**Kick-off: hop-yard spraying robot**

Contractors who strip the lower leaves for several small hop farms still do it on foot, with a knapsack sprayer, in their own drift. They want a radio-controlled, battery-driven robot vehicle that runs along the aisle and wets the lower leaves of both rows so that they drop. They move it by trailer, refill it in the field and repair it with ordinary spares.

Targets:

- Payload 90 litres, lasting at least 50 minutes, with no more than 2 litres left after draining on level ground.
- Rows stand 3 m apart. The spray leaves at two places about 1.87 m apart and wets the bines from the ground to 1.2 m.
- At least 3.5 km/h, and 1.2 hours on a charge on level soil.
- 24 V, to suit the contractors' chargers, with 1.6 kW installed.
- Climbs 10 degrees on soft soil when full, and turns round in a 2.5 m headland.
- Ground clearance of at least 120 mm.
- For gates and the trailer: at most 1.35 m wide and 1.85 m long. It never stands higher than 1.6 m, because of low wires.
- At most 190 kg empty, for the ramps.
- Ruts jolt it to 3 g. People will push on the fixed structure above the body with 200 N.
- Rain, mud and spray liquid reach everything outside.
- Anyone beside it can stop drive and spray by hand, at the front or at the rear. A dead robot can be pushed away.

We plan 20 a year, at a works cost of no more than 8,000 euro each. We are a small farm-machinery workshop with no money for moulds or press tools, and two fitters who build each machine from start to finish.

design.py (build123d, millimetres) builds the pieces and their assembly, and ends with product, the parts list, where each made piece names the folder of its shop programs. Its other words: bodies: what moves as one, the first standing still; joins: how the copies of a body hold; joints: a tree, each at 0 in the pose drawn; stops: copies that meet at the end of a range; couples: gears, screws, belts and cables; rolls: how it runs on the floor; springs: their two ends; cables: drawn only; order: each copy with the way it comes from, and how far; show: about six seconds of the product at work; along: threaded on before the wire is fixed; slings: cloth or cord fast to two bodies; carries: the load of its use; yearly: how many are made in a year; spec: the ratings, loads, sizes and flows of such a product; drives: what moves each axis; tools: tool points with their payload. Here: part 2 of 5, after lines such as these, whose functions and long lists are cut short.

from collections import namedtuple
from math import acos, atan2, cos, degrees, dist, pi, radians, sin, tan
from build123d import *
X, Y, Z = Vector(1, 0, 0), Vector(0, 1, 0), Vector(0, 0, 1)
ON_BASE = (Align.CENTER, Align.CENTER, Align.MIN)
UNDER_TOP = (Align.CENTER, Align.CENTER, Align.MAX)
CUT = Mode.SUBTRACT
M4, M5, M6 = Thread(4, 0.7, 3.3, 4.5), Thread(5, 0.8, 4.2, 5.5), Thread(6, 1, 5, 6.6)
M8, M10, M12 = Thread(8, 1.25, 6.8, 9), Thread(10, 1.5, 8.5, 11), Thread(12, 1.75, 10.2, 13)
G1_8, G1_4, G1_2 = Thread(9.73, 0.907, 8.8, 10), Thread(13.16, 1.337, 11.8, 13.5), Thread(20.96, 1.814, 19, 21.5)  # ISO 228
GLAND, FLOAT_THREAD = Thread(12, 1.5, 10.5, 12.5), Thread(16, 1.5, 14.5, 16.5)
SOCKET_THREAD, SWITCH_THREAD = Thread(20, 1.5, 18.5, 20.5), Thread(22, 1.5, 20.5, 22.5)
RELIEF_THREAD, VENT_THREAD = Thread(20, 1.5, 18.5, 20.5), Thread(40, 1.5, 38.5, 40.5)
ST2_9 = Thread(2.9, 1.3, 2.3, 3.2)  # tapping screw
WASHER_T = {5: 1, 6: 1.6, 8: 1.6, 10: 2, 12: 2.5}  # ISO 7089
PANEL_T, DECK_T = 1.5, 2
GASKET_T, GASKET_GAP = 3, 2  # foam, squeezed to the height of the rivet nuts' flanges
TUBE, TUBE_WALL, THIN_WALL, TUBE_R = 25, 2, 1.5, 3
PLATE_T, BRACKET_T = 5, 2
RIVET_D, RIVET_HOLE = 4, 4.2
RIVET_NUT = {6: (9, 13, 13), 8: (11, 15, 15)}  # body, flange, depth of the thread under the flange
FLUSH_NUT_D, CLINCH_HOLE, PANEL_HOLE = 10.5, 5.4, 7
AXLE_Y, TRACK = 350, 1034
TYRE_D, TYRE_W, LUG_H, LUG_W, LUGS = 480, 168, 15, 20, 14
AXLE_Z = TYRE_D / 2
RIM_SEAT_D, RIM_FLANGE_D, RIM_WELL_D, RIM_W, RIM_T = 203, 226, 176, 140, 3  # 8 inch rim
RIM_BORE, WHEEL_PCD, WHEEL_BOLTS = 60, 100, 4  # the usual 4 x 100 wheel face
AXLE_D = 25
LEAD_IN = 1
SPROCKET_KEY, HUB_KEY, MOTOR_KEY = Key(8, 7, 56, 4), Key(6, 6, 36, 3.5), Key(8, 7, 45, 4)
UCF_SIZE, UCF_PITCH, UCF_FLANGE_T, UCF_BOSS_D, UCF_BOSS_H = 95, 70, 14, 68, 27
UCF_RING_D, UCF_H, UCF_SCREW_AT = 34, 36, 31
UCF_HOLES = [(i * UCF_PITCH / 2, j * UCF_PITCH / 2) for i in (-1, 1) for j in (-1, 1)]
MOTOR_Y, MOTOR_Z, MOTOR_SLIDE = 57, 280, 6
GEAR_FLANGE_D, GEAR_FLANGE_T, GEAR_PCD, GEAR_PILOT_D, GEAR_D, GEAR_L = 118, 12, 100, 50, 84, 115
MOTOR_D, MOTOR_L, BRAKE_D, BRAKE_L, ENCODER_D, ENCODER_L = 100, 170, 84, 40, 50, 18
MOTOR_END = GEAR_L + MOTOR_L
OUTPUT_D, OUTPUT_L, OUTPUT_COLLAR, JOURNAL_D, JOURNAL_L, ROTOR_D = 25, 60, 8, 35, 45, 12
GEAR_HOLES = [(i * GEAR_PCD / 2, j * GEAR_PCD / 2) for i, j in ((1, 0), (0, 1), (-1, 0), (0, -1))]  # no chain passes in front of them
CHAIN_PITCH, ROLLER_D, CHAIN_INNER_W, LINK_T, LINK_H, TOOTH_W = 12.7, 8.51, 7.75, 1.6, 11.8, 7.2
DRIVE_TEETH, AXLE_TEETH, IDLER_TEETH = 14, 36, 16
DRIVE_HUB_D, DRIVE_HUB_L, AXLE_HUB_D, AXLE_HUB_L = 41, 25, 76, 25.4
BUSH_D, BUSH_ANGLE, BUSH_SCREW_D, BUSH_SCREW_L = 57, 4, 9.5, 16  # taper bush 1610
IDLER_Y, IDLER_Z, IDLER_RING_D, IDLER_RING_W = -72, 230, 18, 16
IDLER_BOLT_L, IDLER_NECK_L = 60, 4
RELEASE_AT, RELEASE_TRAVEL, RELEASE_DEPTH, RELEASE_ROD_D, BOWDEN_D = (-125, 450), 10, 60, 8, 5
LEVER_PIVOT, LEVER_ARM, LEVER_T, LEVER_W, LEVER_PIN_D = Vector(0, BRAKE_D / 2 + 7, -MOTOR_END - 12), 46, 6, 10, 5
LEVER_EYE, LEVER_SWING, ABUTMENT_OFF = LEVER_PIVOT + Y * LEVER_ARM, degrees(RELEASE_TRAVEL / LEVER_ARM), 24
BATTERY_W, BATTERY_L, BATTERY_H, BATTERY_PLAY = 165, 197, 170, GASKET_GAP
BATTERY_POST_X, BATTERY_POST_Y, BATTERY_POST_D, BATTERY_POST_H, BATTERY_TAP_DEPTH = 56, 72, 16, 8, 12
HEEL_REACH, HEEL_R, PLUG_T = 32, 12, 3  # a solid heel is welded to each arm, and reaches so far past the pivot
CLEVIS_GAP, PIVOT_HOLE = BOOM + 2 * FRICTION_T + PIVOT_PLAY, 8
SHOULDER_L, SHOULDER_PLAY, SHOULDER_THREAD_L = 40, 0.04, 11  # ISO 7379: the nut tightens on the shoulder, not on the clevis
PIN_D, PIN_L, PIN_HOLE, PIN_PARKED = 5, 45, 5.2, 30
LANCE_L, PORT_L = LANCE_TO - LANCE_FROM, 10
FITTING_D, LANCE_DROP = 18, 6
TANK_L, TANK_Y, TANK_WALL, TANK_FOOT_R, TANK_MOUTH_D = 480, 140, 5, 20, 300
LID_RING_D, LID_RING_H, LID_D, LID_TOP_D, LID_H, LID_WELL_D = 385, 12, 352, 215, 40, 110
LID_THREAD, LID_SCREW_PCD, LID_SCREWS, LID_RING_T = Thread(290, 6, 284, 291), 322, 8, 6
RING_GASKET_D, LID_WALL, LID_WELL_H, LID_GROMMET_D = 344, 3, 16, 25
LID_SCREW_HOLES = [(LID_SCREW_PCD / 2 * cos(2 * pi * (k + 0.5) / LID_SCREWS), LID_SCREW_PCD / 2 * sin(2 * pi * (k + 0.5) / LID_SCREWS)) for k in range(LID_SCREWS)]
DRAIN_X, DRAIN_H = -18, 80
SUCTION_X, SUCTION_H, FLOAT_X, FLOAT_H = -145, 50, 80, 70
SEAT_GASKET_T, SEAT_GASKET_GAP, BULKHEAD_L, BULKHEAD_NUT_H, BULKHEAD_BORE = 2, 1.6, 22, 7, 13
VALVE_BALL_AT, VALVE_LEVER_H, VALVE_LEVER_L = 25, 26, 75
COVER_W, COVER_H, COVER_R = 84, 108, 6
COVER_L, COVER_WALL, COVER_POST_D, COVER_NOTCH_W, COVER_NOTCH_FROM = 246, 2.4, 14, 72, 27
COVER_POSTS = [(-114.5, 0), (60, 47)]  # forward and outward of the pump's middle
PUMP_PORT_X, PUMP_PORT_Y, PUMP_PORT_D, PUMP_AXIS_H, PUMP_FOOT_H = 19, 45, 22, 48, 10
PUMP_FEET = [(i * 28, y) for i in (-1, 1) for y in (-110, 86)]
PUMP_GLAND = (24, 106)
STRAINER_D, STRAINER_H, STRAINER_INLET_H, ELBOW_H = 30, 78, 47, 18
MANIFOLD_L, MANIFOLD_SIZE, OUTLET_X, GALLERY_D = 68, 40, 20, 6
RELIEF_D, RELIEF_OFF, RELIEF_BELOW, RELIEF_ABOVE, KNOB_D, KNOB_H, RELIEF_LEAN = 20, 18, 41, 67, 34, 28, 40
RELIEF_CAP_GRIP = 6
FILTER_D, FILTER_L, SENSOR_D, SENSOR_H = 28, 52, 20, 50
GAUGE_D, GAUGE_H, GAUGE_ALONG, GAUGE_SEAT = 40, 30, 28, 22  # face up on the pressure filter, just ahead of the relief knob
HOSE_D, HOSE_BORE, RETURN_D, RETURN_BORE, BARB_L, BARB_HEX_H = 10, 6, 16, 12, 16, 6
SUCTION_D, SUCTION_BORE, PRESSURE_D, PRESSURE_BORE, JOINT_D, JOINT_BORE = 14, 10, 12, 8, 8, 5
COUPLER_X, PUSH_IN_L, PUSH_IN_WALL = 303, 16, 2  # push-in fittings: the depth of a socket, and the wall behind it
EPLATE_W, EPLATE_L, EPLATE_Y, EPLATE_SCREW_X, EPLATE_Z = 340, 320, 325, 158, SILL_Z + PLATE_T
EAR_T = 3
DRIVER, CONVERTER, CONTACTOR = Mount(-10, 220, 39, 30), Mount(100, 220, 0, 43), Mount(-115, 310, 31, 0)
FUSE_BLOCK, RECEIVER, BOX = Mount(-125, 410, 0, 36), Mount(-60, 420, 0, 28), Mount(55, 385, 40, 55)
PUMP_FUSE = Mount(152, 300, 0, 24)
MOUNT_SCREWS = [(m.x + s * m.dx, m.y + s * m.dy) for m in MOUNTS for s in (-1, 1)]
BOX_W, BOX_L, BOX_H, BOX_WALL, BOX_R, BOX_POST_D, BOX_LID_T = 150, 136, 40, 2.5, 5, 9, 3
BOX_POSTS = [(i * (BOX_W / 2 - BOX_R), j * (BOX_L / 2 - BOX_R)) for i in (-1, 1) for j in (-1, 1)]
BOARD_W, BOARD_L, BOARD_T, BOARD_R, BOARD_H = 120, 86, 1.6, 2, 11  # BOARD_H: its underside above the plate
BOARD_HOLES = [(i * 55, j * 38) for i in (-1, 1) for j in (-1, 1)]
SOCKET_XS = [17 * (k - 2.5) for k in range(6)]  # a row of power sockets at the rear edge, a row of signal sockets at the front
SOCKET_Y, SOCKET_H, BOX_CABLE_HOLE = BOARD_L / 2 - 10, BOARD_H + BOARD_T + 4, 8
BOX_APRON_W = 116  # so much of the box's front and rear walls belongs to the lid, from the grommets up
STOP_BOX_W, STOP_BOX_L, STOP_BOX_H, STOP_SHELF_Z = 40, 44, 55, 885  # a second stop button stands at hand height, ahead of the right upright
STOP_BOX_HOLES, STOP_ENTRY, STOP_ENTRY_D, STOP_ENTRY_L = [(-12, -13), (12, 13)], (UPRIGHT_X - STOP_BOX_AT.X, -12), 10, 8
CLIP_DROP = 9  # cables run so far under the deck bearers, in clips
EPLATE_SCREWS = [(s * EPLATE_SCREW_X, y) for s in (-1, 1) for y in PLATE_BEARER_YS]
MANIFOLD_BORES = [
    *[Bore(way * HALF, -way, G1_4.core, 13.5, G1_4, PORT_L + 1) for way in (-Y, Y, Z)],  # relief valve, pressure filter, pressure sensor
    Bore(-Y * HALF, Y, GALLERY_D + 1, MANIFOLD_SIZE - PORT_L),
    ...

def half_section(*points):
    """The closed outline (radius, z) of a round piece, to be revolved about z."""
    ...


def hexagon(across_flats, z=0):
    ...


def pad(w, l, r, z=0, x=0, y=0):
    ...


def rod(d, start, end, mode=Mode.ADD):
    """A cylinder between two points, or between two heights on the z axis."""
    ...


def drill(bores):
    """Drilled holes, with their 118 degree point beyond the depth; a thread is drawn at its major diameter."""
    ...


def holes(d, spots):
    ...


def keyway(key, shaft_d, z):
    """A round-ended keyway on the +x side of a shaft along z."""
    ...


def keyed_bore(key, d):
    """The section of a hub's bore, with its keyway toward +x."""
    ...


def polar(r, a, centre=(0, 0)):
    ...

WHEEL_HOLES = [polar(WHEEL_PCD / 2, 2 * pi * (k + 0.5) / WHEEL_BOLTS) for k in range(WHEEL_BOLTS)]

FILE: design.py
def make_ring_gasket():
    """Between the tank and the lid's ring; it surrounds the ring's screws."""
    with BuildPart() as part:
        with BuildSketch():
            Circle(RING_GASKET_D / 2)
            Circle(TANK_MOUTH_D / 2 + 1, mode=CUT)
            holes(M5.clear, LID_SCREW_HOLES)
        extrude(amount=SEAT_GASKET_T)
    return part.part


def make_manifold():
    with BuildPart() as part:
        Box(MANIFOLD_L, MANIFOLD_SIZE, MANIFOLD_SIZE)
        drill(MANIFOLD_BORES)
    return part.part


COVER_SEAT = 5  # the screws' heads lie so far above the deck, at the foot of two hollow posts


def make_pump_cover():
    """Its length lies along x, and its outer side looks toward +y. It is open from the pump's ports forward, and lifts off past the hoses."""
    with BuildPart() as part:
        extrude(pad(COVER_L, COVER_W, COVER_R), amount=COVER_H)
        chamfer(part.edges().group_by(Axis.Z)[-1], 1.5)
        extrude(pad(COVER_L - 2 * COVER_WALL, COVER_W - 2 * COVER_WALL, COVER_R - COVER_WALL), amount=COVER_H - COVER_WALL, mode=CUT)
        well = half_section((0, 0), (M4.clear / 2, 0), (M4.clear / 2, COVER_SEAT - 2.25), (5, COVER_SEAT + 0.5), (5, COVER_H), (0, COVER_H))
        for x, y in COVER_POSTS:
            rod(COVER_POST_D, (x, y, 0), (x, y, COVER_H))
            revolve(well.moved(Location((x, y))), Axis((x, y, 0), Z), mode=CUT)
        # the motor's fan draws air through slots in the outer side and blows it out at the front
        extrude(pad(COVER_L, COVER_NOTCH_W, COVER_R, x=COVER_NOTCH_FROM + COVER_L / 2), amount=COVER_H, mode=CUT)
        with Locations(*[(x, COVER_W / 2, 60) for x in range(-108, -23, 14)]):
            Box(8, 4 * COVER_WALL, 64, mode=CUT)
    return part.part


# ---------------------------------------------------------------- electronics


def make_electronics_plate():
    with BuildPart() as part:
        with BuildSketch():
            RectangleRounded(EPLATE_W, EPLATE_L, 8)
            holes(PANEL_HOLE, [(x, y - EPLATE_Y) for x, y in EPLATE_SCREWS])
            holes(M4.d, [(x, y - EPLATE_Y) for x, y in MOUNT_SCREWS])
        extrude(amount=PLATE_T)
    return part.part


def grommet_holes():
    for x in SOCKET_XS:
        rod(BOX_CABLE_HOLE, (x, -BOX_L, SOCKET_H), (x, BOX_L, SOCKET_H), CUT)


def make_controller_box():
    """It parts from its lid through the grommets, so that leads are laid in from above with their plugs on."""
    with BuildPart() as part:
        extrude(pad(BOX_W, BOX_L, BOX_R), amount=BOX_H)
        extrude(pad(BOX_W - 2 * BOX_WALL, BOX_L - 2 * BOX_WALL, BOX_R - BOX_WALL, z=EAR_T), amount=BOX_H, mode=CUT)
        with Locations(*BOX_POSTS):
            Cylinder(BOX_POST_D / 2, BOX_H, align=ON_BASE)
        with Locations(*BOARD_HOLES):
            Cylinder(3.5, BOARD_H, align=ON_BASE)
        with Locations(*[(x, y, BOX_H) for x, y in BOX_POSTS], *[(x, y, BOARD_H) for x, y in BOARD_HOLES]):
            Cylinder(ST2_9.core / 2, 9, align=UNDER_TOP, mode=CUT)
        with Locations((-BOX.dx, -BOX.dy), (BOX.dx, BOX.dy)):
            Hole(M4.clear / 2)
        with Locations((0, 0, SOCKET_H)):
            Box(BOX_APRON_W + 0.6, BOX_L, BOX_H, align=ON_BASE, mode=CUT)
        grommet_holes()
    return part.part


def make_controller_lid():
    """About the box's origin. Its two aprons close the grommets in, and two ribs locate it."""
    with BuildPart() as part:
        extrude(pad(BOX_W, BOX_L, BOX_R, z=BOX_H), amount=BOX_LID_T)
        chamfer(part.edges().group_by(Axis.Z)[-1], 0.5)
        for s in (-1, 1):
            with Locations((0, s * (BOX_L - BOX_WALL) / 2, BOX_H)):
                Box(BOX_APRON_W, BOX_WALL, BOX_H - SOCKET_H - 0.2, align=UNDER_TOP)
            with Locations((s * (BOX_W / 2 - 1.5 * BOX_WALL - 0.3), 0, BOX_H)):
                Box(BOX_WALL, BOX_L - 3 * BOX_POST_D, 3, align=UNDER_TOP)
        grommet_holes()
        with Locations(*BOX_POSTS):
            Hole(ST2_9.clear / 2 + 0.1)
    return part.part


def make_controller_board():
    with BuildPart() as part:
        with BuildSketch():
            RectangleRounded(BOARD_W, BOARD_L, BOARD_R)
            holes(ST2_9.clear, BOARD_HOLES)
        extrude(amount=BOARD_T)
    return part.part


# ---------------------------------------------------------------- standard fasteners, modelled simply

HEXAGONS = {5: (8, 3.5, 4.7, 6.2), 6: (10, 4, 5.2, 7), 8: (13, 5.3, 6.8, 9.2), 10: (16, 6.4, 8.4, 11.4), 12: (18, 7.5, 10.8, 14.4)}  # flats, head, nut, locknut
WASHERS = {5: (5.3, 10), 6: (6.4, 12), 8: (8.4, 16), 10: (10.5, 20), 12: (13, 24)}


def shank(d, length):
    tip = min(0.6, 0.12 * d)
    return half_section((0, 0), (d / 2, 0), (d / 2, tip - length), (d / 2 - tip, -length), (0, -length))


def chamfered_hexagon(flats, high):
    extrude(hexagon(flats), amount=high)
    r, c = flats / 2, 0.06 * flats
    revolve(half_section((0, 0), (r - 0.01, 0), (1.16 * r, c), (1.16 * r, high - c), (r - 0.01, high), (0, high)), mode=Mode.INTERSECT)


def make_hex_bolt(d, length):
    with BuildPart() as part:
        chamfered_hexagon(*HEXAGONS[d][:2])
        revolve(shank(d, length))
    return part.part


def make_nut(d, flats, high):
    with BuildPart() as part:
        chamfered_hexagon(flats, high)
        Hole(d / 2)
    return part.part


def make_locknut(d):
    flats, _, nut, high = HEXAGONS[d]
    with BuildPart() as part:
        chamfered_hexagon(flats, nut)
        revolve(half_section((0, nut), (0.47 * flats, nut), (0.4 * flats, high), (0, high)))
        Hole(d / 2)
    return part.part


def make_washer(d):
    with BuildPart() as part:
        rod(WASHERS[d][1], 0, WASHER_T[d])
        Hole(WASHERS[d][0] / 2)
    return part.part


def make_thick_washer(outside, thick):
    """For an M8 bolt."""
    with BuildPart() as part:
        rod(outside, 0, thick)
        Hole(WASHERS[8][0] / 2)
    return part.part


def make_socket_screw(d, length, *head):
    """head: the outline (radius, z) of a cap, button or countersunk head, from its bearing face up."""
    top = head[-1][1]
    with BuildPart() as part:
        revolve(shank(d, length))
        revolve(half_section((0, head[0][1]), *head, (0, top)))
        extrude(hexagon(0.62 * d, top), amount=-0.4 * d, mode=CUT)
    return part.part


def make_button_screw(d, length):
    r, high = {4: 3.8, 5: 4.75, 6: 5.25}[d], 0.55 * d
    return make_socket_screw(d, length, (r, 0), (r, 0.15 * high), (0.85 * r, 0.5 * high), (0.42 * r, high))


def make_cap_screw(d, length):
    r = {4: 3.5, 5: 4.25, 6: 5}[d]
    return make_socket_screw(d, length, (r, 0), (r, 0.9 * d), (0.9 * r, d))


def make_pivot_bolt():
    """An ISO 7379 shoulder screw."""
    with BuildPart() as part:
        add(make_socket_screw(M6.d, SHOULDER_L + SHOULDER_THREAD_L, (6.5, 0), (6.5, 5), (6, 5.5)))
        rod(PIVOT_HOLE - SHOULDER_PLAY, -SHOULDER_L, 0)
    return part.part


def make_idler_bolt():
    """Its square neck rides in the slot, so that the nut needs no second spanner."""
    with BuildPart() as part:
        revolve(shank(M12.d, IDLER_BOLT_L))
        revolve(half_section((0, 0), (13, 0), (13, 1), (10, 4), (5, 5.6), (0, 6)))
        Box(M12.d + 0.5, M12.d + 0.5, IDLER_NECK_L, align=UNDER_TOP)
    return part.part


def make_fold_pin():
    """Its ring lies flat; its detent ball is not drawn"""
    with BuildPart() as part:
        revolve(shank(PIN_D, PIN_L))
        rod(8, 0, 4)
        with Locations((8, 0, 2)):
            Torus(8, 0.8)
    return part.part


def make_countersunk_screw(d, length):
    return make_socket_screw(d, length, (d / 2, -0.62 * d), (1.12 * d, 0))


def make_set_screw(d, length):
    with BuildPart() as part:
        revolve(shank(d, length))
        extrude(hexagon(d / 2), amount=-0.4 * length, mode=CUT)
    return part.part


def make_tapping_screw(d, length):
    with BuildPart() as part:
        revolve(half_section((0, -length), (0.1 * d, -length), (d / 2, 0.8 * d - length), (d / 2, 0), (0.95 * d, 0), (0.95 * d, 0.48 * d), (0.63 * d, 0.83 * d), (0, 0.83 * d)))
        with Locations((0, 0, 0.83 * d)):
            Box(d, 0.2 * d, 0.7 * d, mode=CUT)
            Box(0.2 * d, d, 0.7 * d, mode=CUT)
    return part.part


def make_threaded_rod(d, length):
    with BuildPart() as part:
        revolve(shank(d, length))
    return part.part


def make_rivet():
    grip, r = PANEL_T + TUBE_WALL, RIVET_D / 2
    with BuildPart() as part:
        revolve(half_section((0, 2.4), (1.6, 2), (2.9, 1.1), (3.5, 0), (r, 0), (r, -grip), (3.5, -grip), (2.9, -grip - 1.1), (1.6, -grip - 2), (0, -grip - 2.4)))
    return part.part


def make_rivet_nut(d, flush=False):
    """With a closed end, so that no water gets into the tube."""
    body, flange, length = RIVET_NUT[d]
    with BuildPart() as part:
        rod(body, -length - 2, 0)
        if flush:
            revolve(half_section((0, 0), (FLUSH_NUT_D / 2, 0), (0, -FLUSH_NUT_D / 2)))
        else:
            rod(flange, 0, GASKET_GAP)
        rod(d, -length, GASKET_GAP, CUT)
    return part.part


def make_clinch_nut():
    with BuildPart() as part:
        rod(CLINCH_HOLE, -0.9, 0)
        rod(7.9, 0, 2)
        Hole(M4.d / 2)
    return part.part


def make_key(key):
    with BuildPart() as part:
        with BuildSketch(Plane.ZY):
            SlotOverall(key.l, key.w)
        extrude(amount=key.h, dir=X)
    return part.part


def make_gland():
    with BuildPart() as part:
        extrude(hexagon(15), amount=3.5)
        revolve(half_section((0, -8), (6, -8), (6, 5.5), (8.4, 5.5), (8.4, 16), (6, 22), (0, 22)))
        Hole(3.3)
    return part.part


def make_grommet(bore, hole, wall):
    """It is pushed through a wall that lies from z = 0 to its thickness, and its barb springs out behind."""
    r, flange = hole / 2, hole / 2 + 2
    with BuildPart() as part:
        revolve(half_section((bore / 2, -1.5), (flange, -1.5), (flange, 0), (r, 0), (r, wall), (r + 0.7, wall), (r - 0.3, wall + 2), (bore / 2, wall + 2)))
    return part.part


def make_cable_clip():
    """It hangs from its adhesive foot."""
    with BuildPart() as part:
        extrude(pad(14, 20, 2), amount=-2)
        Box(4, 6, CLIP_DROP, align=UNDER_TOP)
        rod(11, (0, -3, -CLIP_DROP), (0, 3, -CLIP_DROP))
        rod(8, (0, -3, -CLIP_DROP), (0, 3, -CLIP_DROP), CUT)
    return part.part


def make_vent():
    """Its hood opens downward, with 6.7 cm2 between its ribs."""
    with BuildPart() as part:
        rod(VENT_THREAD.d, -12, 0)
        rod(52, 0, 20)
        chamfer(part.edges().group_by(Axis.Z)[-1], 1.5)
        rod(34, -12, 2, CUT)
        rod(47, 2, 18, CUT)
        with Locations(*[(x, 20, 10) for x in (-16, 0, 16)]):
            Box(14, 40, 16, mode=CUT)
    return part.part


def make_tube_plug(size, wall, r):
    inside = size - 2 * wall
    with BuildPart() as part:
        extrude(pad(size, size, r), amount=PLUG_T)
        chamfer(part.edges().group_by(Axis.Z)[-1], 1)
        extrude(pad(inside, inside, r - wall), amount=-12)
        extrude(pad(inside - 4, inside - 4, 1), amount=-12, mode=CUT)
    return part.part


# ---------------------------------------------------------------- bought wheels, bearings and drives


def carcass_section(wall, foot):
    """The tyre between its lugs, or the air inside that wall."""
    floor, bead, half = TYRE_D / 2 - LUG_H - wall, RIM_W / 2 - wall, TYRE_W / 2 - wall
    lip, shoulder = RIM_FLANGE_D / 2 + 1, (floor - 18 + wall / 2, half - 9)
    with BuildSketch(Plane.XZ) as section:
        with BuildLine():
            ThreePointArc(shoulder, (floor, 0), (shoulder[0], -shoulder[1]))
            for s in (-1, 1):
                ThreePointArc((lip, s * bead), (168, s * half), (shoulder[0], s * shoulder[1]))
            Polyline((lip, bead), (foot, bead), (foot, -bead), (lip, -bead))
        make_face()
        fillet(section.vertices().group_by(Axis.X)[-1], 24 - wall)
    return section.sketch


def tyre_lug(side):
    crown, half = TYRE_D / 2, TYRE_W / 2
    with BuildPart() as lug:
        with BuildSketch(Plane.XZ):
            with BuildLine():
                tread = ThreePointArc((crown - 21, half - 1), (crown, 0), (crown - 21, 1 - half))
                Polyline(tread @ 1, (crown - 44, 1 - half), (crown - 70, 12 - half), (crown - 70, half - 12), (crown - 44, half - 1), tread @ 0)
            make_face()
        revolve(revolution_arc=300)
        with BuildSketch(Plane.YZ):
            SlotArc(Edge.make_three_point_arc((46, 2 * side), (-6, 43 * side), (-42, 100 * side)), LUG_W)
        extrude(amount=-TYRE_D, mode=Mode.INTERSECT)
    return lug.part


def make_tyre():
    """Chevron tread: the lugs of the two sides alternate, and their noses lead clockwise about z."""
    with BuildPart() as part:
        revolve(carcass_section(0, RIM_SEAT_D / 2))
        for side in (-1, 1):
            lug = tyre_lug(side)
            with PolarLocations(0, LUGS, start_angle=side * 90 / LUGS):
                add(lug)
        revolve(carcass_section(8, RIM_WELL_D / 2), mode=CUT)
    return part.part


def make_rim():
    seat, flange, well, half, t = RIM_SEAT_D / 2, RIM_FLANGE_D / 2, RIM_WELL_D / 2, RIM_W / 2, RIM_T
    tyre_side = [(flange, half), (seat, half), (seat, half - 20), (well, half - 36)]
    hub_side = [(well - t, half - 35), (seat - t, half - 19), (seat - t, half), (seat, half + t), (flange, half + t)]
    with BuildPart() as part:
        revolve(half_section(*tyre_side, *[(r, -z) for r, z in reversed(tyre_side)], *[(r, -z) for r, z in reversed(hub_side)],
                             (well - t, 0), (RIM_BORE / 2, 0), (RIM_BORE / 2, t), (well - t, t), *hub_side))
        with Locations(*WHEEL_HOLES):
            Hole(M10.clear / 2)
        rod(8, (well + 3, 0, half - 28), (well - 14, 0, half - 8))  # valve stem
    return part.part


def make_bearing_housing():
    """UCF205, with its outer ring."""
    with BuildPart() as part:
        extrude(pad(UCF_SIZE, UCF_SIZE, 12), amount=UCF_FLANGE_T)
        Cone(UCF_BOSS_D / 2 + 3, UCF_BOSS_D / 2, UCF_BOSS_H, align=ON_BASE)
        with Locations(*UCF_HOLES):
            Hole(6)
        Hole(UCF_RING_D / 2 + 0.5)
        rod(44, 11, 21, CUT)
        rod(6, (0, UCF_BOSS_D / 2, 20), (0, UCF_BOSS_D / 2 + 10, 20))  # grease nipple
    return part.part


def make_bearing_ring():
    with BuildPart() as part:
        rod(UCF_RING_D, 2, UCF_H)
        rod(43.94, 11.03, 20.97)  # the row of balls
        Hole(AXLE_D / 2)
        rod(M6.d, (0, 0, UCF_SCREW_AT), (0, UCF_RING_D, UCF_SCREW_AT), CUT)
    return part.part


def make_gearbox():
    pilot, flange, body, neck = GEAR_PILOT_D / 2, GEAR_FLANGE_D / 2, GEAR_D / 2, MOTOR_D / 2
    with BuildPart() as part:
        revolve(half_section((0, 3), (pilot - 0.5, 3), (pilot, 2.5), (pilot, 0), (flange, 0), (flange, -GEAR_FLANGE_T), (body, -GEAR_FLANGE_T),
                             (body, 15 - GEAR_L), (neck, 12 - GEAR_L), (neck, -GEAR_L), (0, -GEAR_L)))
        for x, y in GEAR_HOLES:
            rod(M8.d, (x, y, 0), (x, y, -GEAR_FLANGE_T), CUT)
        rod(JOURNAL_D + 0.06, -JOURNAL_L, 3, CUT)
        rod(66, 20 - GEAR_L, -JOURNAL_L, CUT)
        Hole(ROTOR_D / 2 + 0.03)
    return part.part


MOTOR_KEY_AT, CARRIER_BACK = OUTPUT_COLLAR + DRIVE_HUB_L, JOURNAL_L + 15


def make_gearbox_output():
    """The planet carrier with its keyed shaft; the two taper roller bearings are drawn as one journal"""
    with BuildPart() as part:
        revolve(half_section((0, -CARRIER_BACK), (31, -CARRIER_BACK), (31, -JOURNAL_L - 0.03), (JOURNAL_D / 2, -JOURNAL_L - 0.03), (JOURNAL_D / 2, OUTPUT_COLLAR),
                             (OUTPUT_D / 2, OUTPUT_COLLAR), (OUTPUT_D / 2, OUTPUT_L - LEAD_IN), (OUTPUT_D / 2 - LEAD_IN, OUTPUT_L), (0, OUTPUT_L)))
        with PolarLocations(20, 3):
            with Locations((0, 0, -CARRIER_BACK)):
                Cylinder(11, 30, align=UNDER_TOP)
        keyway(MOTOR_KEY, OUTPUT_D, MOTOR_KEY_AT)
    return part.part


MOTOR_STUDS, MOTOR_STUD_H = (MOTOR_END - 69, MOTOR_END - 51), MOTOR_D / 2 + 16  # behind the flange, above the axis
BRAKE_LEAD, ENCODER_LEAD = Vector(24, BRAKE_D / 2 + 4, -MOTOR_END - 24), Vector(14, ENCODER_D / 2 + 6, -MOTOR_END - BRAKE_L - ENCODER_L / 2)


def make_motor_stator():
    with BuildPart() as part:
        rod(MOTOR_D, -MOTOR_END, -GEAR_L)
        chamfer(part.edges().filter_by(GeomType.CIRCLE), 2)
        with Locations((0, MOTOR_D / 2, -sum(MOTOR_STUDS) / 2)):
            Box(24, 16, 34)
        for back in MOTOR_STUDS:
            rod(6, (0, MOTOR_D / 2, -back), (0, MOTOR_STUD_H, -back))
        rod(64, 7 - MOTOR_END, -7 - GEAR_L, CUT)
        Hole(ROTOR_D / 2 + 0.03)
    return part.part


def make_motor_rotor():
    """One shaft with sun pinion, armature, commutator, brake disc and the encoder's magnet."""
    with BuildPart() as part:
        rod(ROTOR_D, -MOTOR_END - BRAKE_L - 13, -CARRIER_BACK - 1)
        rod(17, 20.03 - GEAR_L, -CARRIER_BACK - 1)
        rod(62, 30 - MOTOR_END, -20 - GEAR_L)
        rod(28, 7.03 - MOTOR_END, 27 - MOTOR_END)
        rod(64, -MOTOR_END - 14, -MOTOR_END - 8)
        rod(20, -MOTOR_END - BRAKE_L - 13, -MOTOR_END - BRAKE_L - 6)
    return part.part


def make_motor_brake():
    """With a fork for its release lever, and an abutment for the Bowden cable's sheath."""
    abutment = LEVER_EYE - Z * ABUTMENT_OFF
    with BuildPart() as part:
        rod(BRAKE_D, -MOTOR_END - BRAKE_L, -MOTOR_END)
        rod(8, BRAKE_LEAD - Y * 20, BRAKE_LEAD)
        with Locations(*[LEVER_PIVOT + Vector(s * (LEVER_T / 2 + 2.1), -3) for s in (-1, 1)]):
            Box(4, 18, LEVER_W + 2)
        rod(LEVER_PIN_D, LEVER_PIVOT - X * LEVER_T, LEVER_PIVOT + X * LEVER_T)
        with Locations(abutment + Y * 7):
            Box(12, LEVER_ARM + 18, 4, align=(Align.CENTER, Align.MAX, Align.CENTER))
        rod(BOWDEN_D + 0.5, abutment - Z * 3, abutment + Z * 3, CUT)
        rod(68, -MOTOR_END - 14.3, -MOTOR_END - 7.7, CUT)
        Hole(ROTOR_D / 2 + 1)
    return part.part


def make_brake_lever():
    """The brake's own springs pull it back."""
    with BuildPart() as part:
        with BuildSketch(Plane.YZ):
            with Locations((LEVER_PIVOT.Y + LEVER_ARM / 2, LEVER_PIVOT.Z)):
                SlotCenterToCenter(LEVER_ARM, LEVER_W)
            holes(LEVER_PIN_D + 0.06, [(LEVER_PIVOT.Y, LEVER_PIVOT.Z)])
        extrude(amount=LEVER_T / 2, both=True)
    return part.part


RELEASE_END, RELEASE_POLES = 10 - RELEASE_DEPTH, [(0, -8.3), (0, 8.3)]  # where the cables hook on; the interlock switch


def make_release_guide():
    """It goes through a switch's hole; its lock and its switch are not drawn"""
    with BuildPart() as part:
        switch_head((15, 0), (15, 4), (8, 8), (0, 8))
        rod(SWITCH_THREAD.d - 1, -RELEASE_DEPTH, 0)
        studs(3.5, RELEASE_POLES, -RELEASE_DEPTH, -RELEASE_DEPTH - 4)
        rod(2 * BOWDEN_D + 1.5, -RELEASE_DEPTH, RELEASE_END, CUT)
        rod(15, RELEASE_END, RELEASE_END + 4 + RELEASE_TRAVEL, CUT)
        Hole(RELEASE_ROD_D / 2 + 0.03)
    return part.part


def make_release_handle():
    """It locks wherever it is pulled to, until its button is pressed."""
    with BuildPart() as part:
        rod(16, (-35, 0, 34), (35, 0, 34))
        chamfer(part.edges().filter_by(GeomType.CIRCLE), 3)
        rod(10, 34, 46)
        rod(RELEASE_ROD_D, RELEASE_END, 34)
        rod(14.9, RELEASE_END, RELEASE_END + 4)
    return part.part


def make_motor_encoder():
    face = -MOTOR_END - BRAKE_L
    with BuildPart() as part:
        rod(ENCODER_D, face - ENCODER_L, face)
        rod(8, ENCODER_LEAD - Y * 20, ENCODER_LEAD)
        rod(24, face - ENCODER_L + 3, face, CUT)
    return part.part


def pitch_radius(teeth):
    return CHAIN_PITCH / 2 / sin(pi / teeth)


def sprocket_outline(teeth):
    """With a roller's seat on the x axis."""
    r, seat, step = pitch_radius(teeth), ROLLER_D / 2 + 0.06, 2 * pi / teeth
    tip = r + 2.7
    with BuildSketch() as outline:
        with BuildLine():
            for a in (k * step for k in range(teeth)):
                here, there = polar(r, a), polar(r, a + step)
                gap = ThreePointArc(*(polar(seat, a + radians(t), here) for t in (245, 180, 115)))
                Polyline(gap @ 1, polar(tip, a + step / 2 - 0.9 / tip), polar(tip, a + step / 2 + 0.9 / tip), polar(seat, a + step + radians(245), there))
        make_face()
    return outline.sketch


def hub_sprocket(teeth, hub_d, hub_l):
    """The teeth lie about z = 0."""
    extrude(sprocket_outline(teeth), amount=TOOTH_W / 2, both=True)
    rod(hub_d, -TOOTH_W / 2, hub_l - TOOTH_W / 2)


def bush_body():
    """The cone of a taper bush, with the two screws that lie half in it and half in the sprocket."""
    face = AXLE_HUB_L - TOOTH_W / 2
    with BuildPart() as body:
        revolve(half_section((0, -TOOTH_W / 2), (BUSH_D / 2 - AXLE_HUB_L * tan(radians(BUSH_ANGLE)), -TOOTH_W / 2), (BUSH_D / 2, face), (0, face)))
        with Locations(*[(0, s * (BUSH_D / 2 - 1), face) for s in (-1, 1)]):
            Cylinder(BUSH_SCREW_D / 2, BUSH_SCREW_L, align=UNDER_TOP)
    return body.part


def make_axle_sprocket():
    seat = bush_body()
    with BuildPart() as part:
        hub_sprocket(AXLE_TEETH, AXLE_HUB_D, AXLE_HUB_L)
        add(seat, mode=CUT)
    return part.part


def make_taper_bush():
    """Slit, and drawn shut on the axle."""
    body = bush_body()
    with BuildPart() as part:
        add(body)
        extrude(keyed_bore(SPROCKET_KEY, AXLE_D), amount=AXLE_HUB_L, both=True, mode=CUT)
        Box(BUSH_D, 1.5, 2 * AXLE_HUB_L, align=(Align.MAX, Align.CENTER, Align.CENTER), mode=CUT)
        for s in (-1, 1):
            extrude(hexagon(5, AXLE_HUB_L - TOOTH_W / 2).moved(Location((0, s * (BUSH_D / 2 - 1)))), amount=-5, mode=CUT)
    return part.part


def make_drive_sprocket():
    """The set screw stands over the key."""
    with BuildPart() as part:
        hub_sprocket(DRIVE_TEETH, DRIVE_HUB_D, DRIVE_HUB_L)
        extrude(keyed_bore(MOTOR_KEY, OUTPUT_D), amount=DRIVE_HUB_L, both=True, mode=CUT)
        rod(M5.d, (0, 0, DRIVE_HUB_L / 2), (DRIVE_HUB_D, 0, DRIVE_HUB_L / 2), CUT)
    return part.part


def make_idler_sprocket():
    with BuildPart() as part:
        extrude(sprocket_outline(IDLER_TEETH), amount=TOOTH_W / 2, both=True)
        rod(40, -6, 6)
        Hole(IDLER_RING_D / 2 + 0.5)
        rod(28, -3, 3, CUT)
    return part.part


def make_idler_ring():
    with BuildPart() as part:
        rod(IDLER_RING_D, -IDLER_RING_W / 2, IDLER_RING_W / 2)
        rod(27.94, -2.97, 2.97)  # the row of balls
        Hole(M12.d / 2)
    return part.part

def roller_places(sprockets):
    """The rollers of a taut chain round sprockets (y, z, teeth), each of which has a roller's seat straight up."""
    seats = sorted(polar(pitch_radius(n), pi / 2 + 2 * pi * k / n, (y - MOTOR_Y, z - MOTOR_Z)) for y, z, n in sprockets for k in range(n))
    seated = []
    for run in (seats, seats[::-1]):
        edge = []
        for p in run:
            while len(edge) > 1 and (edge[-1][0] - edge[-2][0]) * (p[1] - edge[-2][1]) <= (edge[-1][1] - edge[-2][1]) * (p[0] - edge[-2][0]):
                edge.pop()
            edge.append(p)
        seated += edge[:-1]
    rollers = []
    for a, b in zip(seated, seated[1:] + seated[:1]):
        links = round(dist(a, b) / CHAIN_PITCH)
        rollers += [Vector(a) + (Vector(b) - Vector(a)) * (k / links) for k in range(links)]
    return rollers


def roller_chain(sprockets):
    rollers = roller_places(sprockets)
    links = list(zip(rollers, rollers[1:] + rollers[:1]))
    with BuildPart() as part:
        with Locations(*rollers):
            Cylinder(ROLLER_D / 2, CHAIN_INNER_W)
        for layer in (0, 1):  # inner plates, then outer plates
            with BuildSketch(mode=Mode.PRIVATE) as plates:
                with Locations(*[Location((a + b) / 2, degrees(atan2((b - a).Y, (b - a).X))) for a, b in links[layer::2]]):
                    SlotCenterToCenter(CHAIN_PITCH, LINK_H - layer)
            for s in (-1, 1):
                extrude(plates.sketch.moved(Location(Z * (s * (CHAIN_INNER_W / 2 + layer * LINK_T)))), amount=LINK_T, dir=Z * s)
    return part.part


LONG_LOOP = [(MOTOR_Y, MOTOR_Z, DRIVE_TEETH), (-AXLE_Y, AXLE_Z, AXLE_TEETH), (IDLER_Y, IDLER_Z, IDLER_TEETH)]
SHORT_LOOP = [(MOTOR_Y, MOTOR_Z, DRIVE_TEETH), (AXLE_Y, AXLE_Z, AXLE_TEETH)]


def make_long_chain():
    return roller_chain(LONG_LOOP)


def make_short_chain():
    return roller_chain(SHORT_LOOP)


# ---------------------------------------------------------------- bought electrics


def ears(mount, wide):
    """The flat foot of a unit, with its two screw holes."""
    with BuildSketch() as foot:
        RectangleRounded(max(2 * mount.dx + 12, wide), max(2 * mount.dy + 12, wide), 4)
        holes(M4.clear, [(-mount.dx, -mount.dy), (mount.dx, mount.dy)])
    extrude(foot.sketch, amount=EAR_T)


def studs(d, spots, foot, top):
    for x, y in spots:
        rod(d, (x, y, foot), (x, y, top))


BATTERY_POSTS, POST_TOP = [(BATTERY_POST_X, s * BATTERY_POST_Y) for s in (-1, 1)], BATTERY_H + BATTERY_POST_H


def make_battery():
    with BuildPart() as part:
        extrude(pad(BATTERY_W, BATTERY_L, 6), amount=BATTERY_H)
        chamfer(part.edges().filter_by(Plane.XY), 2)
        studs(BATTERY_POST_D, BATTERY_POSTS, BATTERY_H, POST_TOP)
        for x, y in BATTERY_POSTS:
            rod(M6.d, (x, y, POST_TOP - BATTERY_TAP_DEPTH), (x, y, POST_TOP), CUT)
    return part.part


def make_terminal_boot():
    """It is 4 % smaller than the post that it grips."""
    r = 0.96 * BATTERY_POST_D / 2
    with BuildPart() as part:
        revolve(half_section((r, -BATTERY_POST_H), (r + 2, -BATTERY_POST_H), (r + 2, 6), (5.5, 12), (3.7, 12), (3.7, 10), (r, 5)))
    return part.part


FUSE_BAR_T, FUSE_POLE = 3, Vector(34, 17, 16)


def make_main_fuse():
    """It stands on the plus post, so that no cable is unfused."""
    with BuildPart() as part:
        extrude(pad(56, 18, 3, x=19), amount=FUSE_BAR_T)
        extrude(pad(24, 24, 3, x=FUSE_POLE.X), amount=28)
        rod(10, FUSE_POLE - Y * 10, FUSE_POLE)
        Hole(M6.clear / 2)
    return part.part


DRIVER_POLES, DRIVER_SIGNAL, DRIVER_POLE_H = [(11 * (k - 2.5), -20) for k in range(6)], (0, 29), 24  # M1A, M1B, B+, B-, M2A, M2B
DRIVER_FIN_H = 45


def make_driver_sink():
    with BuildPart() as part:
        ears(DRIVER, 0)
        with Locations((-35, 3, 0), (35, -3, 0)):
            Box(3, 52, DRIVER_FIN_H, align=ON_BASE)
        with Locations(*[(s * 40, y - s * 3, 0) for s in (-1, 1) for y in range(-24, 25, 6)]):
            Box(10, 2, DRIVER_FIN_H, align=ON_BASE)
    return part.part


def make_driver_board():
    with BuildPart() as part:
        with Locations((0, 0, EAR_T)):
            Box(66, 68, 5, align=ON_BASE)
            with Locations((0, DRIVER_POLES[0][1])):
                Box(66, 14, 17, align=ON_BASE)
            with Locations(DRIVER_SIGNAL):
                Box(30, 8, DRIVER_POLE_H - EAR_T, align=ON_BASE)
        studs(7, DRIVER_POLES, EAR_T, DRIVER_POLE_H)
        studs(16, [(-20, 6), (0, 6), (20, 6)], EAR_T, 27)  # capacitors
    return part.part


CONVERTER_POLES, CONVERTER_H = [(0, 22), (20, -22)], 38  # input, output


def make_converter():
    with BuildPart() as part:
        ears(CONVERTER, 20)
        extrude(pad(74, 74, 3), amount=24)
        with Locations(*[(x, 0, 24) for x in range(-32, 33, 8)]):
            Box(2, 74, 8, align=ON_BASE)
        studs(12, CONVERTER_POLES, 24, CONVERTER_H)
    return part.part


CONTACTOR_POLES, CONTACTOR_COIL, CONTACTOR_H = [(0, 13), (0, -13)], (16, 0), 70  # in, out


def make_contactor():
    with BuildPart() as part:
        ears(CONTACTOR, 30)
        rod(46, 0, CONTACTOR_H - 14)
        studs(8, CONTACTOR_POLES, CONTACTOR_H - 14, CONTACTOR_H)
        studs(7, [CONTACTOR_COIL], CONTACTOR_H - 14, CONTACTOR_H)
        rod(5, (-12, -10, CONTACTOR_H - 12), (-12, 10, CONTACTOR_H - 12))  # precharge resistor
    return part.part


FUSE_BLOCK_POLES, FUSE_H = [(0, -20), (11, 20), (-11, 20)], 28  # in, controller, charge socket


def make_fuse_block():
    with BuildPart() as part:
        ears(FUSE_BLOCK, 24)
        extrude(pad(40, 58, 3), amount=FUSE_H - 8)
        with Locations((-11, 0, FUSE_H - 8), (11, 0, FUSE_H - 8)):
            Box(5, 19, 12, align=ON_BASE)
        studs(6, FUSE_BLOCK_POLES, EAR_T, FUSE_H)
    return part.part


PUMP_FUSE_POLES = [(0, -13), (0, 13)]  # in, out


def make_pump_fuse():
    with BuildPart() as part:
        ears(PUMP_FUSE, 20)
        extrude(pad(20, 36, 3), amount=FUSE_H - 8)
        with Locations((0, 0, FUSE_H - 8)):
            Box(5, 19, 12, align=ON_BASE)
        studs(6, PUMP_FUSE_POLES, EAR_T, FUSE_H)
    return part.part


RECEIVER_POLES, RECEIVER_H = [(0, -12), (0, 12)], 20  # data, aerial


def make_receiver():
    with BuildPart() as part:
        ears(RECEIVER, 16)
        extrude(pad(28, 44, 3), amount=RECEIVER_H - 5)
        studs(7, RECEIVER_POLES, EAR_T, RECEIVER_H)
    return part.part


def make_aerial():
    with BuildPart() as part:
        revolve(half_section((0, -9), (3, -9), (3, 0), (6, 0), (6, 20), (4, 26), (3, 105), (0, 107)))
    return part.part


SWITCH_BARREL_L, BLOCK_DEPTH, BLOCK_POLES = 14, 50, [(-8, 0), (8, 0)]
ISOLATOR_POLES, ISOLATOR_NECK_H, SPINDLE_D, SPINDLE_H = [(-14, 0), (14, 0)], 7, 8, 28


def switch_head(*outline):
    revolve(half_section((0, -SWITCH_BARREL_L), (SWITCH_THREAD.d / 2, -SWITCH_BARREL_L), (SWITCH_THREAD.d / 2, 0), *outline))


def make_stop_button():
    with BuildPart() as part:
        switch_head((15, 0), (15, 8), (10, 8), (10, 16), (20, 17), (20, 23), (14, 27), (0, 29))
    return part.part


def make_stop_box():
    """About the button's seat on its lid; the contact block inside is not drawn"""
    with BuildPart() as part:
        extrude(pad(STOP_BOX_W, STOP_BOX_L, 4), amount=-STOP_BOX_H)
        chamfer(part.edges().group_by(Axis.Z)[-1], 1.5)
        rod(SWITCH_THREAD.d, -SWITCH_BARREL_L - 2, 0, CUT)
        studs(STOP_ENTRY_D, [STOP_ENTRY], -STOP_BOX_H, -STOP_BOX_H - STOP_ENTRY_L)
        for x, y in STOP_BOX_HOLES:
            rod(M4.d, (x, y, -STOP_BOX_H), (x, y, 10 - STOP_BOX_H), CUT)
    return part.part


def make_key_switch():
    with BuildPart() as part:
        switch_head((15, 0), (15, 5), (12, 8), (0, 8))
        with Locations((0, 0, 8)):
            Box(3, 22, 12, align=ON_BASE)
    return part.part


def make_isolator_knob():
    """Its wing and the ring that draws the switch up to the deck are drawn as one"""
    with BuildPart() as part:
        revolve(half_section((0, 0), (22, 0), (22, 6), (12, 10), (0, 10)))
        extrude(pad(12, 48, 5, z=8), amount=SPINDLE_H - 8)
        rod(SWITCH_THREAD.d, 0, ISOLATOR_NECK_H + 1, CUT)
        Hole(SPINDLE_D / 2)
    return part.part


def switch_block(wide, high, poles, pole_d, sheet):
    extrude(pad(wide, high, 4, z=-sheet), amount=sheet + 6 - BLOCK_DEPTH)
    studs(pole_d, poles, 6 - BLOCK_DEPTH, -BLOCK_DEPTH)


def make_contact_block(sheet):
    with BuildPart() as part:
        switch_block(32, 40, BLOCK_POLES, 6, sheet)
        rod(SWITCH_THREAD.d, -SWITCH_BARREL_L - 2, 0, CUT)
    return part.part


def make_isolator():
    """Its neck and its spindle stand up through the deck."""
    with BuildPart() as part:
        switch_block(52, 52, ISOLATOR_POLES, 10, DECK_T)
        rod(SWITCH_THREAD.d, -DECK_T, ISOLATOR_NECK_H)
        rod(SPINDLE_D, 0, SPINDLE_H)
    return part.part


CHARGE_POLES, CHARGE_DEPTH = [(-4.5, 0), (4.5, 0)], 24


def make_charge_socket():
    with BuildPart() as part:
        revolve(half_section((0, -16), (SOCKET_THREAD.d / 2, -16), (SOCKET_THREAD.d / 2, 0), (13, 0), (13, 3), (12, 3), (12, 14), (0, 15)))
        studs(4, CHARGE_POLES, -16, -CHARGE_DEPTH)
    return part.part


# ---------------------------------------------------------------- bought parts of the liquid path

SEAT_AT = -TANK_WALL - SEAT_GASKET_GAP  # a bulkhead's flange, from the tank's outer face
BARB_BORE, SUCTION_BARB_BORE, PRESSURE_BARB_BORE = HOSE_BORE - 1.5, SUCTION_BORE - 2, PRESSURE_BORE - 1.5


def barb(root, way, d=HOSE_BORE):
    rod(d, root, Vector(root) + way * BARB_L)


def make_lid_ring():
    bore, land, rim = LID_THREAD.d / 2, RING_GASKET_D / 2 + 3, LID_RING_D / 2
    with BuildPart() as part:
        revolve(half_section((bore, -12), (TANK_MOUTH_D / 2 - 1, -12), (TANK_MOUTH_D / 2 - 1, SEAT_GASKET_GAP), (land, SEAT_GASKET_GAP), (land, 0), (rim, 0), (rim, LID_RING_H - 4), (rim - 4, LID_RING_H), (rim - 11, LID_RING_H),
                             (rim - 15, LID_RING_T), (bore + 7, LID_RING_T), (bore + 7, LID_RING_H), (bore, LID_RING_H)))
        with Locations(*LID_SCREW_HOLES):
            Hole(M5.clear / 2)
    return part.part


def make_lid():
    skirt, brim, top, well, t = LID_THREAD.d / 2, LID_D / 2, LID_TOP_D / 2, LID_WELL_D / 2, LID_WALL
    with BuildPart() as part:
        revolve(half_section((skirt, -8), (skirt, LID_RING_H), (brim, LID_RING_H), (brim, LID_RING_H + 4), (skirt + 6, LID_RING_H + 10), (top + 5, LID_H - 4), (top, LID_H),
                             (well + 3, LID_H), (well, LID_H - LID_WELL_H), (0, LID_H - LID_WELL_H), (0, LID_H - LID_WELL_H - t), (well + t, LID_H - LID_WELL_H - t), (well + 3 + t, LID_H - t),
                             (top - 1, LID_H - t), (skirt - 2 * t, LID_RING_H + 10), (skirt - 2 * t, -8)))
        Hole(LID_GROMMET_D / 2)
        with Locations((well / 2, 0)):
            Hole(1.5)  # breather
    return part.part


DIP_AT, DIP_END = SEAT_AT - 24, TANK_WALL + 6


def tank_connector(height):
    """A bulkhead so high in the tank's wall, whose dip tube reaches down to the floor."""
    mouth = Vector(0, DIP_END - height, DIP_AT)
    with BuildPart() as part:
        rod(34, SEAT_AT - 4, SEAT_AT)
        rod(G1_2.d, SEAT_AT, BULKHEAD_L)
        rod(BULKHEAD_BORE + 5, DIP_AT - 9, SEAT_AT - 4)
        rod(BULKHEAD_BORE + 1, Z * DIP_AT, mouth)
        rod(BULKHEAD_BORE, DIP_AT - 6, BULKHEAD_L, CUT)
        rod(BULKHEAD_BORE - 2, Z * DIP_AT, mouth, CUT)
    return part.part


def make_drain_connector():
    """With a hose from the valve's tail down to a can, it siphons the tank empty."""
    return tank_connector(DRAIN_H)


def make_suction_connector():
    return tank_connector(SUCTION_H)


def make_seat_gasket(bore):
    with BuildPart() as part:
        rod(bore + 12, SEAT_AT, SEAT_AT + SEAT_GASKET_T)
        Hole(bore / 2)
    return part.part


def make_float_switch():
    with BuildPart() as part:
        rod(28, SEAT_AT - 4, SEAT_AT)
        rod(FLOAT_THREAD.d, SEAT_AT, BULKHEAD_L)
        rod(10, -35, SEAT_AT)
        rod(17, -75, -30)
    return part.part


VALVE_PEG = polar(9, radians(45))  # on the valve's neck; it runs in a slot of the lever


def make_drain_valve():
    """Along x from the tank, with its neck up and a tail for a 19 mm hose."""
    with BuildPart() as part:
        with BuildSketch(Plane.YZ.offset(-VALVE_BALL_AT), Plane.YZ.offset(14)):
            RegularPolygon(12.5, 6, major_radius=False)
        extrude(amount=11)
        rod(29, (-14, 0, 0), (14, 0, 0))
        rod(18, (VALVE_BALL_AT, 0, 0), (VALVE_BALL_AT + 16, 0, 0))
        for x in (4, 10):
            with Locations(Plane.YZ.offset(VALVE_BALL_AT + x)):
                Cone(10, 9, 6, align=ON_BASE)
        rod(13, 0, VALVE_LEVER_H - 4)
        rod(24, VALVE_LEVER_H - 4, VALVE_LEVER_H - 1)
        rod(3, (*VALVE_PEG, VALVE_LEVER_H - 1), (*VALVE_PEG, VALVE_LEVER_H + 2))
        rod(G1_2.d, (-VALVE_BALL_AT, 0, 0), (12 - VALVE_BALL_AT, 0, 0), CUT)
        rod(BULKHEAD_BORE - 1, (-VALVE_BALL_AT, 0, 0), (VALVE_BALL_AT + 16, 0, 0), CUT)
        Sphere(11, mode=CUT)
        rod(7, 0, VALVE_LEVER_H, CUT)
    return part.part


def make_valve_ball():
    """Shut: its bore lies across the flow."""
    with BuildPart() as part:
        Sphere(10.96)
        rod(6.94, 0, VALVE_LEVER_H + 2)
        rod(10, VALVE_LEVER_H + 2, VALVE_LEVER_H + 6)
        rod(BULKHEAD_BORE - 1, (0, -12, 0), (0, 12, 0), CUT)
    return part.part


def make_valve_lever():
    with BuildPart() as part:
        with BuildSketch(Plane.XY.offset(VALVE_LEVER_H)):
            Circle(13)
            SlotArc(Edge.make_circle(9, start_angle=-45, end_angle=45), 3, mode=CUT)
            Circle(3.47, mode=CUT)
        extrude(amount=2)
        with BuildSketch(Plane.YZ):
            with BuildLine():
                FilletPolyline((-11, VALVE_LEVER_H + 1), (-28, VALVE_LEVER_H + 16), (-VALVE_LEVER_L, VALVE_LEVER_H + 16), radius=10)
            trace(line_width=4)
        extrude(amount=4.5, both=True)
        with Locations((0, 0, VALVE_LEVER_H)):
            Box(40, 40, 5, align=UNDER_TOP, mode=CUT)
    return part.part


TAP_BALL_AT, TAP_TOP, TAP_TAIL_R = 26, 41, 17  # the shut-off that lets the filters be cleaned with a full tank


def make_suction_valve():
    """An angle valve: G1/2 female along z, with a barb toward +x."""
    ball = Z * TAP_BALL_AT
    with BuildPart() as part:
        extrude(hexagon(25), amount=13)
        rod(28, 13, TAP_TOP)
        rod(SUCTION_D, ball, ball + X * TAP_TAIL_R)
        barb(ball + X * TAP_TAIL_R, X, SUCTION_BORE)
        rod(3, (*VALVE_PEG, TAP_TOP), (*VALVE_PEG, TAP_TOP + 2.5))
        rod(G1_2.d, 0, 12, CUT)
        rod(BULKHEAD_BORE - 1, 0, TAP_BALL_AT, CUT)
        rod(SUCTION_BARB_BORE, ball, ball + X * (TAP_TAIL_R + BARB_L), CUT)
        rod(7, TAP_BALL_AT, TAP_TOP, CUT)
        with Locations(ball):
            Sphere(11, mode=CUT)
    return part.part


def make_suction_tap():
    """Ball, stem and wing; open, its bore and its wing point along the barb."""
    ball = Z * TAP_BALL_AT
    with BuildPart() as part:
        with BuildSketch(Plane.XY.offset(TAP_TOP + 0.5)):
            Circle(13)
            SlotArc(Edge.make_circle(9, start_angle=-45, end_angle=45), 3, mode=CUT)
        extrude(amount=2.5)
        extrude(pad(44, 8, 3, z=TAP_TOP + 3), amount=12)
        rod(6.94, TAP_BALL_AT, TAP_TOP + 1)
        with Locations(ball):
            Sphere(10.96)
        rod(BULKHEAD_BORE - 1, 0, TAP_BALL_AT + 4.5, CUT)
        rod(SUCTION_BARB_BORE, ball, ball + X * TAP_TAIL_R, CUT)
    return part.part


PUMP_LEAD_H = 52


def make_pump_motor():
    """With its fan cowl, its bracket and four rubber feet."""
    with BuildPart() as part:
        rod(66, (0, -100, PUMP_AXIS_H), (0, 15, PUMP_AXIS_H))
        rod(74, (0, -100, PUMP_AXIS_H), (0, -70, PUMP_AXIS_H))
        with BuildSketch(Plane.XZ.offset(100)):
            with Locations((0, PUMP_AXIS_H)), PolarLocations(22, 10):
                SlotOverall(20, 6)
        extrude(amount=-4, mode=CUT)
        with Locations((0, -40, PUMP_FOOT_H - 2)):
            Box(40, 90, 16, align=ON_BASE)
        with BuildSketch(Plane.XY.offset(PUMP_FOOT_H - 2)):
            Rectangle(56, 160)
            with Locations((-28, -12), (28, -12)):
                SlotOverall(212, 16, rotation=90)
        extrude(amount=2)
        studs(15, PUMP_FEET, 0, PUMP_FOOT_H - 2)
        for x, y in PUMP_FEET:
            rod(M4.clear, (x, y, 0), (x, y, PUMP_FOOT_H), CUT)
    return part.part


def make_pump_head():
    """Three-chamber head with its pressure switch and two G1/4 ports on top."""
    with BuildPart() as part:
        with BuildSketch(Plane.XZ.offset(-15)):
            with Locations((0, PUMP_AXIS_H)):
                RectangleRounded(70, 70, 12)
        extrude(amount=-58)
        with Locations((0, 85, PUMP_AXIS_H)):
            Box(36, 26, 40)
        with Locations((16, PUMP_GLAND[1] - 2, PUMP_LEAD_H)):
            Box(14, 8, 14, align=(Align.MIN, Align.CENTER, Align.MIN))
            Box(4, 12, 14, align=(Align.CENTER, Align.MAX, Align.MIN))
        studs(PUMP_PORT_D, [(s * PUMP_PORT_X, PUMP_PORT_Y) for s in (-1, 1)], PUMP_AXIS_H, COVER_H)
        rod(52, (0, PUMP_PORT_Y - 8, PUMP_AXIS_H), (0, PUMP_PORT_Y + 8, PUMP_AXIS_H), CUT)
        for x in (-PUMP_PORT_X, PUMP_PORT_X):
            rod(8, (x, PUMP_PORT_Y, PUMP_AXIS_H), (x, PUMP_PORT_Y, COVER_H), CUT)
            rod(G1_4.d, (x, PUMP_PORT_Y, COVER_H - PORT_L - 1), (x, PUMP_PORT_Y, COVER_H), CUT)
    return part.part


def male_port(thread, flats, length=PORT_L):
    """A fitting's thread below z = 0 and its hexagon above."""
    rod(thread.d, -length, 0)
    extrude(hexagon(flats), amount=BARB_HEX_H)


def make_suction_strainer():
    root = Vector(0, STRAINER_D / 2 + 3, STRAINER_INLET_H)
    with BuildPart() as part:
        male_port(G1_4, 17)
        revolve(half_section((0, BARB_HEX_H), (8, BARB_HEX_H), (STRAINER_D / 2 - 2, 18), (STRAINER_D / 2 - 2, 36), (STRAINER_D / 2, 36), (STRAINER_D / 2, 60),
                             (STRAINER_D / 2 - 2, 60), (STRAINER_D / 2 - 3, STRAINER_H), (0, STRAINER_H)))
        rod(SUCTION_D, Z * STRAINER_INLET_H, root)
        barb(root, Y, SUCTION_BORE)
        rod(8, -PORT_L, 20, CUT)
        rod(20, 20, STRAINER_H - 4, CUT)
        rod(SUCTION_BARB_BORE, Z * STRAINER_INLET_H, root + Y * BARB_L, CUT)
    return part.part


def make_pump_elbow():
    root = Vector(0, 10, ELBOW_H)
    with BuildPart() as part:
        male_port(G1_4, 17)
        rod(15, BARB_HEX_H, ELBOW_H + 7)
        rod(PRESSURE_D, Z * ELBOW_H, root)
        barb(root, Y, PRESSURE_BORE)
        rod(8, -PORT_L, ELBOW_H + 4, CUT)
        rod(PRESSURE_BARB_BORE, Z * ELBOW_H, root + Y * BARB_L, CUT)
    return part.part


def make_pressure_filter():
    """With a gauge port toward -y."""
    port = Vector(0, -GAUGE_SEAT, GAUGE_ALONG)
    with BuildPart() as part:
        male_port(G1_4, 17)
        rod(FILTER_D, BARB_HEX_H, FILTER_L)
        rod(18, Z * GAUGE_ALONG, port)
        barb(Z * FILTER_L, Z, PRESSURE_BORE)
        rod(FILTER_D - 8, BARB_HEX_H + 4, FILTER_L - 4, CUT)
        rod(G1_8.d, port, port + Y * 9, CUT)
        rod(4, port, Z * GAUGE_ALONG, CUT)
        Hole(PRESSURE_BARB_BORE / 2)
    return part.part


DIAL_D, DIAL_AT = GAUGE_D - 3, GAUGE_H - 4


def make_pressure_gauge():
    """Its window is not drawn"""
    with BuildPart() as part:
        male_port(G1_8, 14, 8)
        rod(GAUGE_D, BARB_HEX_H, GAUGE_H)
        rod(DIAL_D, DIAL_AT - 1, DIAL_AT, CUT)
        rod(DIAL_D - 2, DIAL_AT, GAUGE_H, CUT)
    return part.part


def make_gauge_dial():
    """A tick for each half bar, and the needle at rest."""
    with BuildPart() as part:
        rod(DIAL_D, DIAL_AT - 1, DIAL_AT)
        with BuildSketch(Plane.XY.offset(DIAL_AT)):
            with PolarLocations(15, 13, start_angle=-45, angular_range=270, endpoint=True):
                Rectangle(4, 0.7)
        extrude(amount=-0.3, mode=CUT)
        rod(4, DIAL_AT, DIAL_AT + 1.5)
        with Locations(Location(Z * DIAL_AT, (0, 0, 225))):
            Box(12, 1, 1, align=(Align.MIN, Align.CENTER, Align.MIN))
    return part.part


def make_pressure_sensor():
    with BuildPart() as part:
        male_port(G1_4, 17)
        revolve(half_section((0, BARB_HEX_H), (SENSOR_D / 2, BARB_HEX_H), (SENSOR_D / 2, SENSOR_H - 12), (5, SENSOR_H - 8), (5, SENSOR_H), (0, SENSOR_H)))
    return part.part


def make_outlet_barb():
    with BuildPart() as part:
        male_port(G1_8, 12, 8)
        barb(Z * BARB_HEX_H, Z)
        Hole(BARB_BORE / 2)
    return part.part


def make_gallery_plug():
    with BuildPart() as part:
        rod(G1_8.d, -7, 0)
        rod(14, 0, 3)
        extrude(hexagon(5, 3), amount=-4, mode=CUT)
    return part.part


RETURN_WAY = Vector(-sin(radians(RELIEF_LEAN)), 0, cos(radians(RELIEF_LEAN)))
RETURN_BEND = Z * (RELIEF_ABOVE + KNOB_H + 9)
RETURN_ROOT = RETURN_BEND + RETURN_WAY * 9


def make_relief_valve():
    """Upright, with a G1/4 inlet toward +y and the return barb on top."""
    with BuildPart() as part:
        rod(RELIEF_D, -RELIEF_BELOW, RELIEF_ABOVE + KNOB_H)
        rod(RETURN_D, RELIEF_ABOVE + KNOB_H, RETURN_BEND)
        with Locations(RETURN_BEND):
            Sphere(RETURN_D / 2 + 1)
        rod(RETURN_D, RETURN_BEND, RETURN_ROOT)
        barb(RETURN_ROOT, RETURN_WAY, RETURN_BORE)
        rod(17, (0, 0, 0), Y * RELIEF_OFF)
        rod(G1_4.d, Y * RELIEF_OFF, Y * (RELIEF_OFF + PORT_L))
        rod(7, (0, 0, 0), Y * (RELIEF_OFF + PORT_L), CUT)
        rod(8, -10, RETURN_BEND + Z * 3, CUT)
        rod(9, RETURN_BEND, RETURN_ROOT + RETURN_WAY * BARB_L, CUT)
    return part.part


def make_relief_knob():
    with BuildPart() as part:
        with BuildSketch(Plane.XY.offset(RELIEF_ABOVE)):
            Circle(KNOB_D / 2)
            with PolarLocations(KNOB_D / 2 + 1, 10):
                Circle(2.5, mode=CUT)
            Circle(RELIEF_D / 2, mode=CUT)
        extrude(amount=KNOB_H)
    return part.part


def make_relief_cap():
    with BuildPart() as part:
        extrude(hexagon(RELIEF_D + 4, RELIEF_CAP_GRIP - RELIEF_BELOW), amount=-RELIEF_CAP_GRIP - 8)
        rod(RELIEF_D, -RELIEF_BELOW, 0, CUT)
    return part.part


PUSH_IN_END = PUSH_IN_WALL + PUSH_IN_L


def make_hose_coupler():
    """The orange hose goes in from -z, the thinner one from +z."""
    with BuildPart() as part:
        rod(FITTING_D - 2, -PUSH_IN_END, PUSH_IN_END)
        rod(HOSE_D, -PUSH_IN_END, -PUSH_IN_WALL, CUT)
        rod(JOINT_D, PUSH_IN_WALL, PUSH_IN_END, CUT)
        Hole(JOINT_BORE / 2)
    return part.part
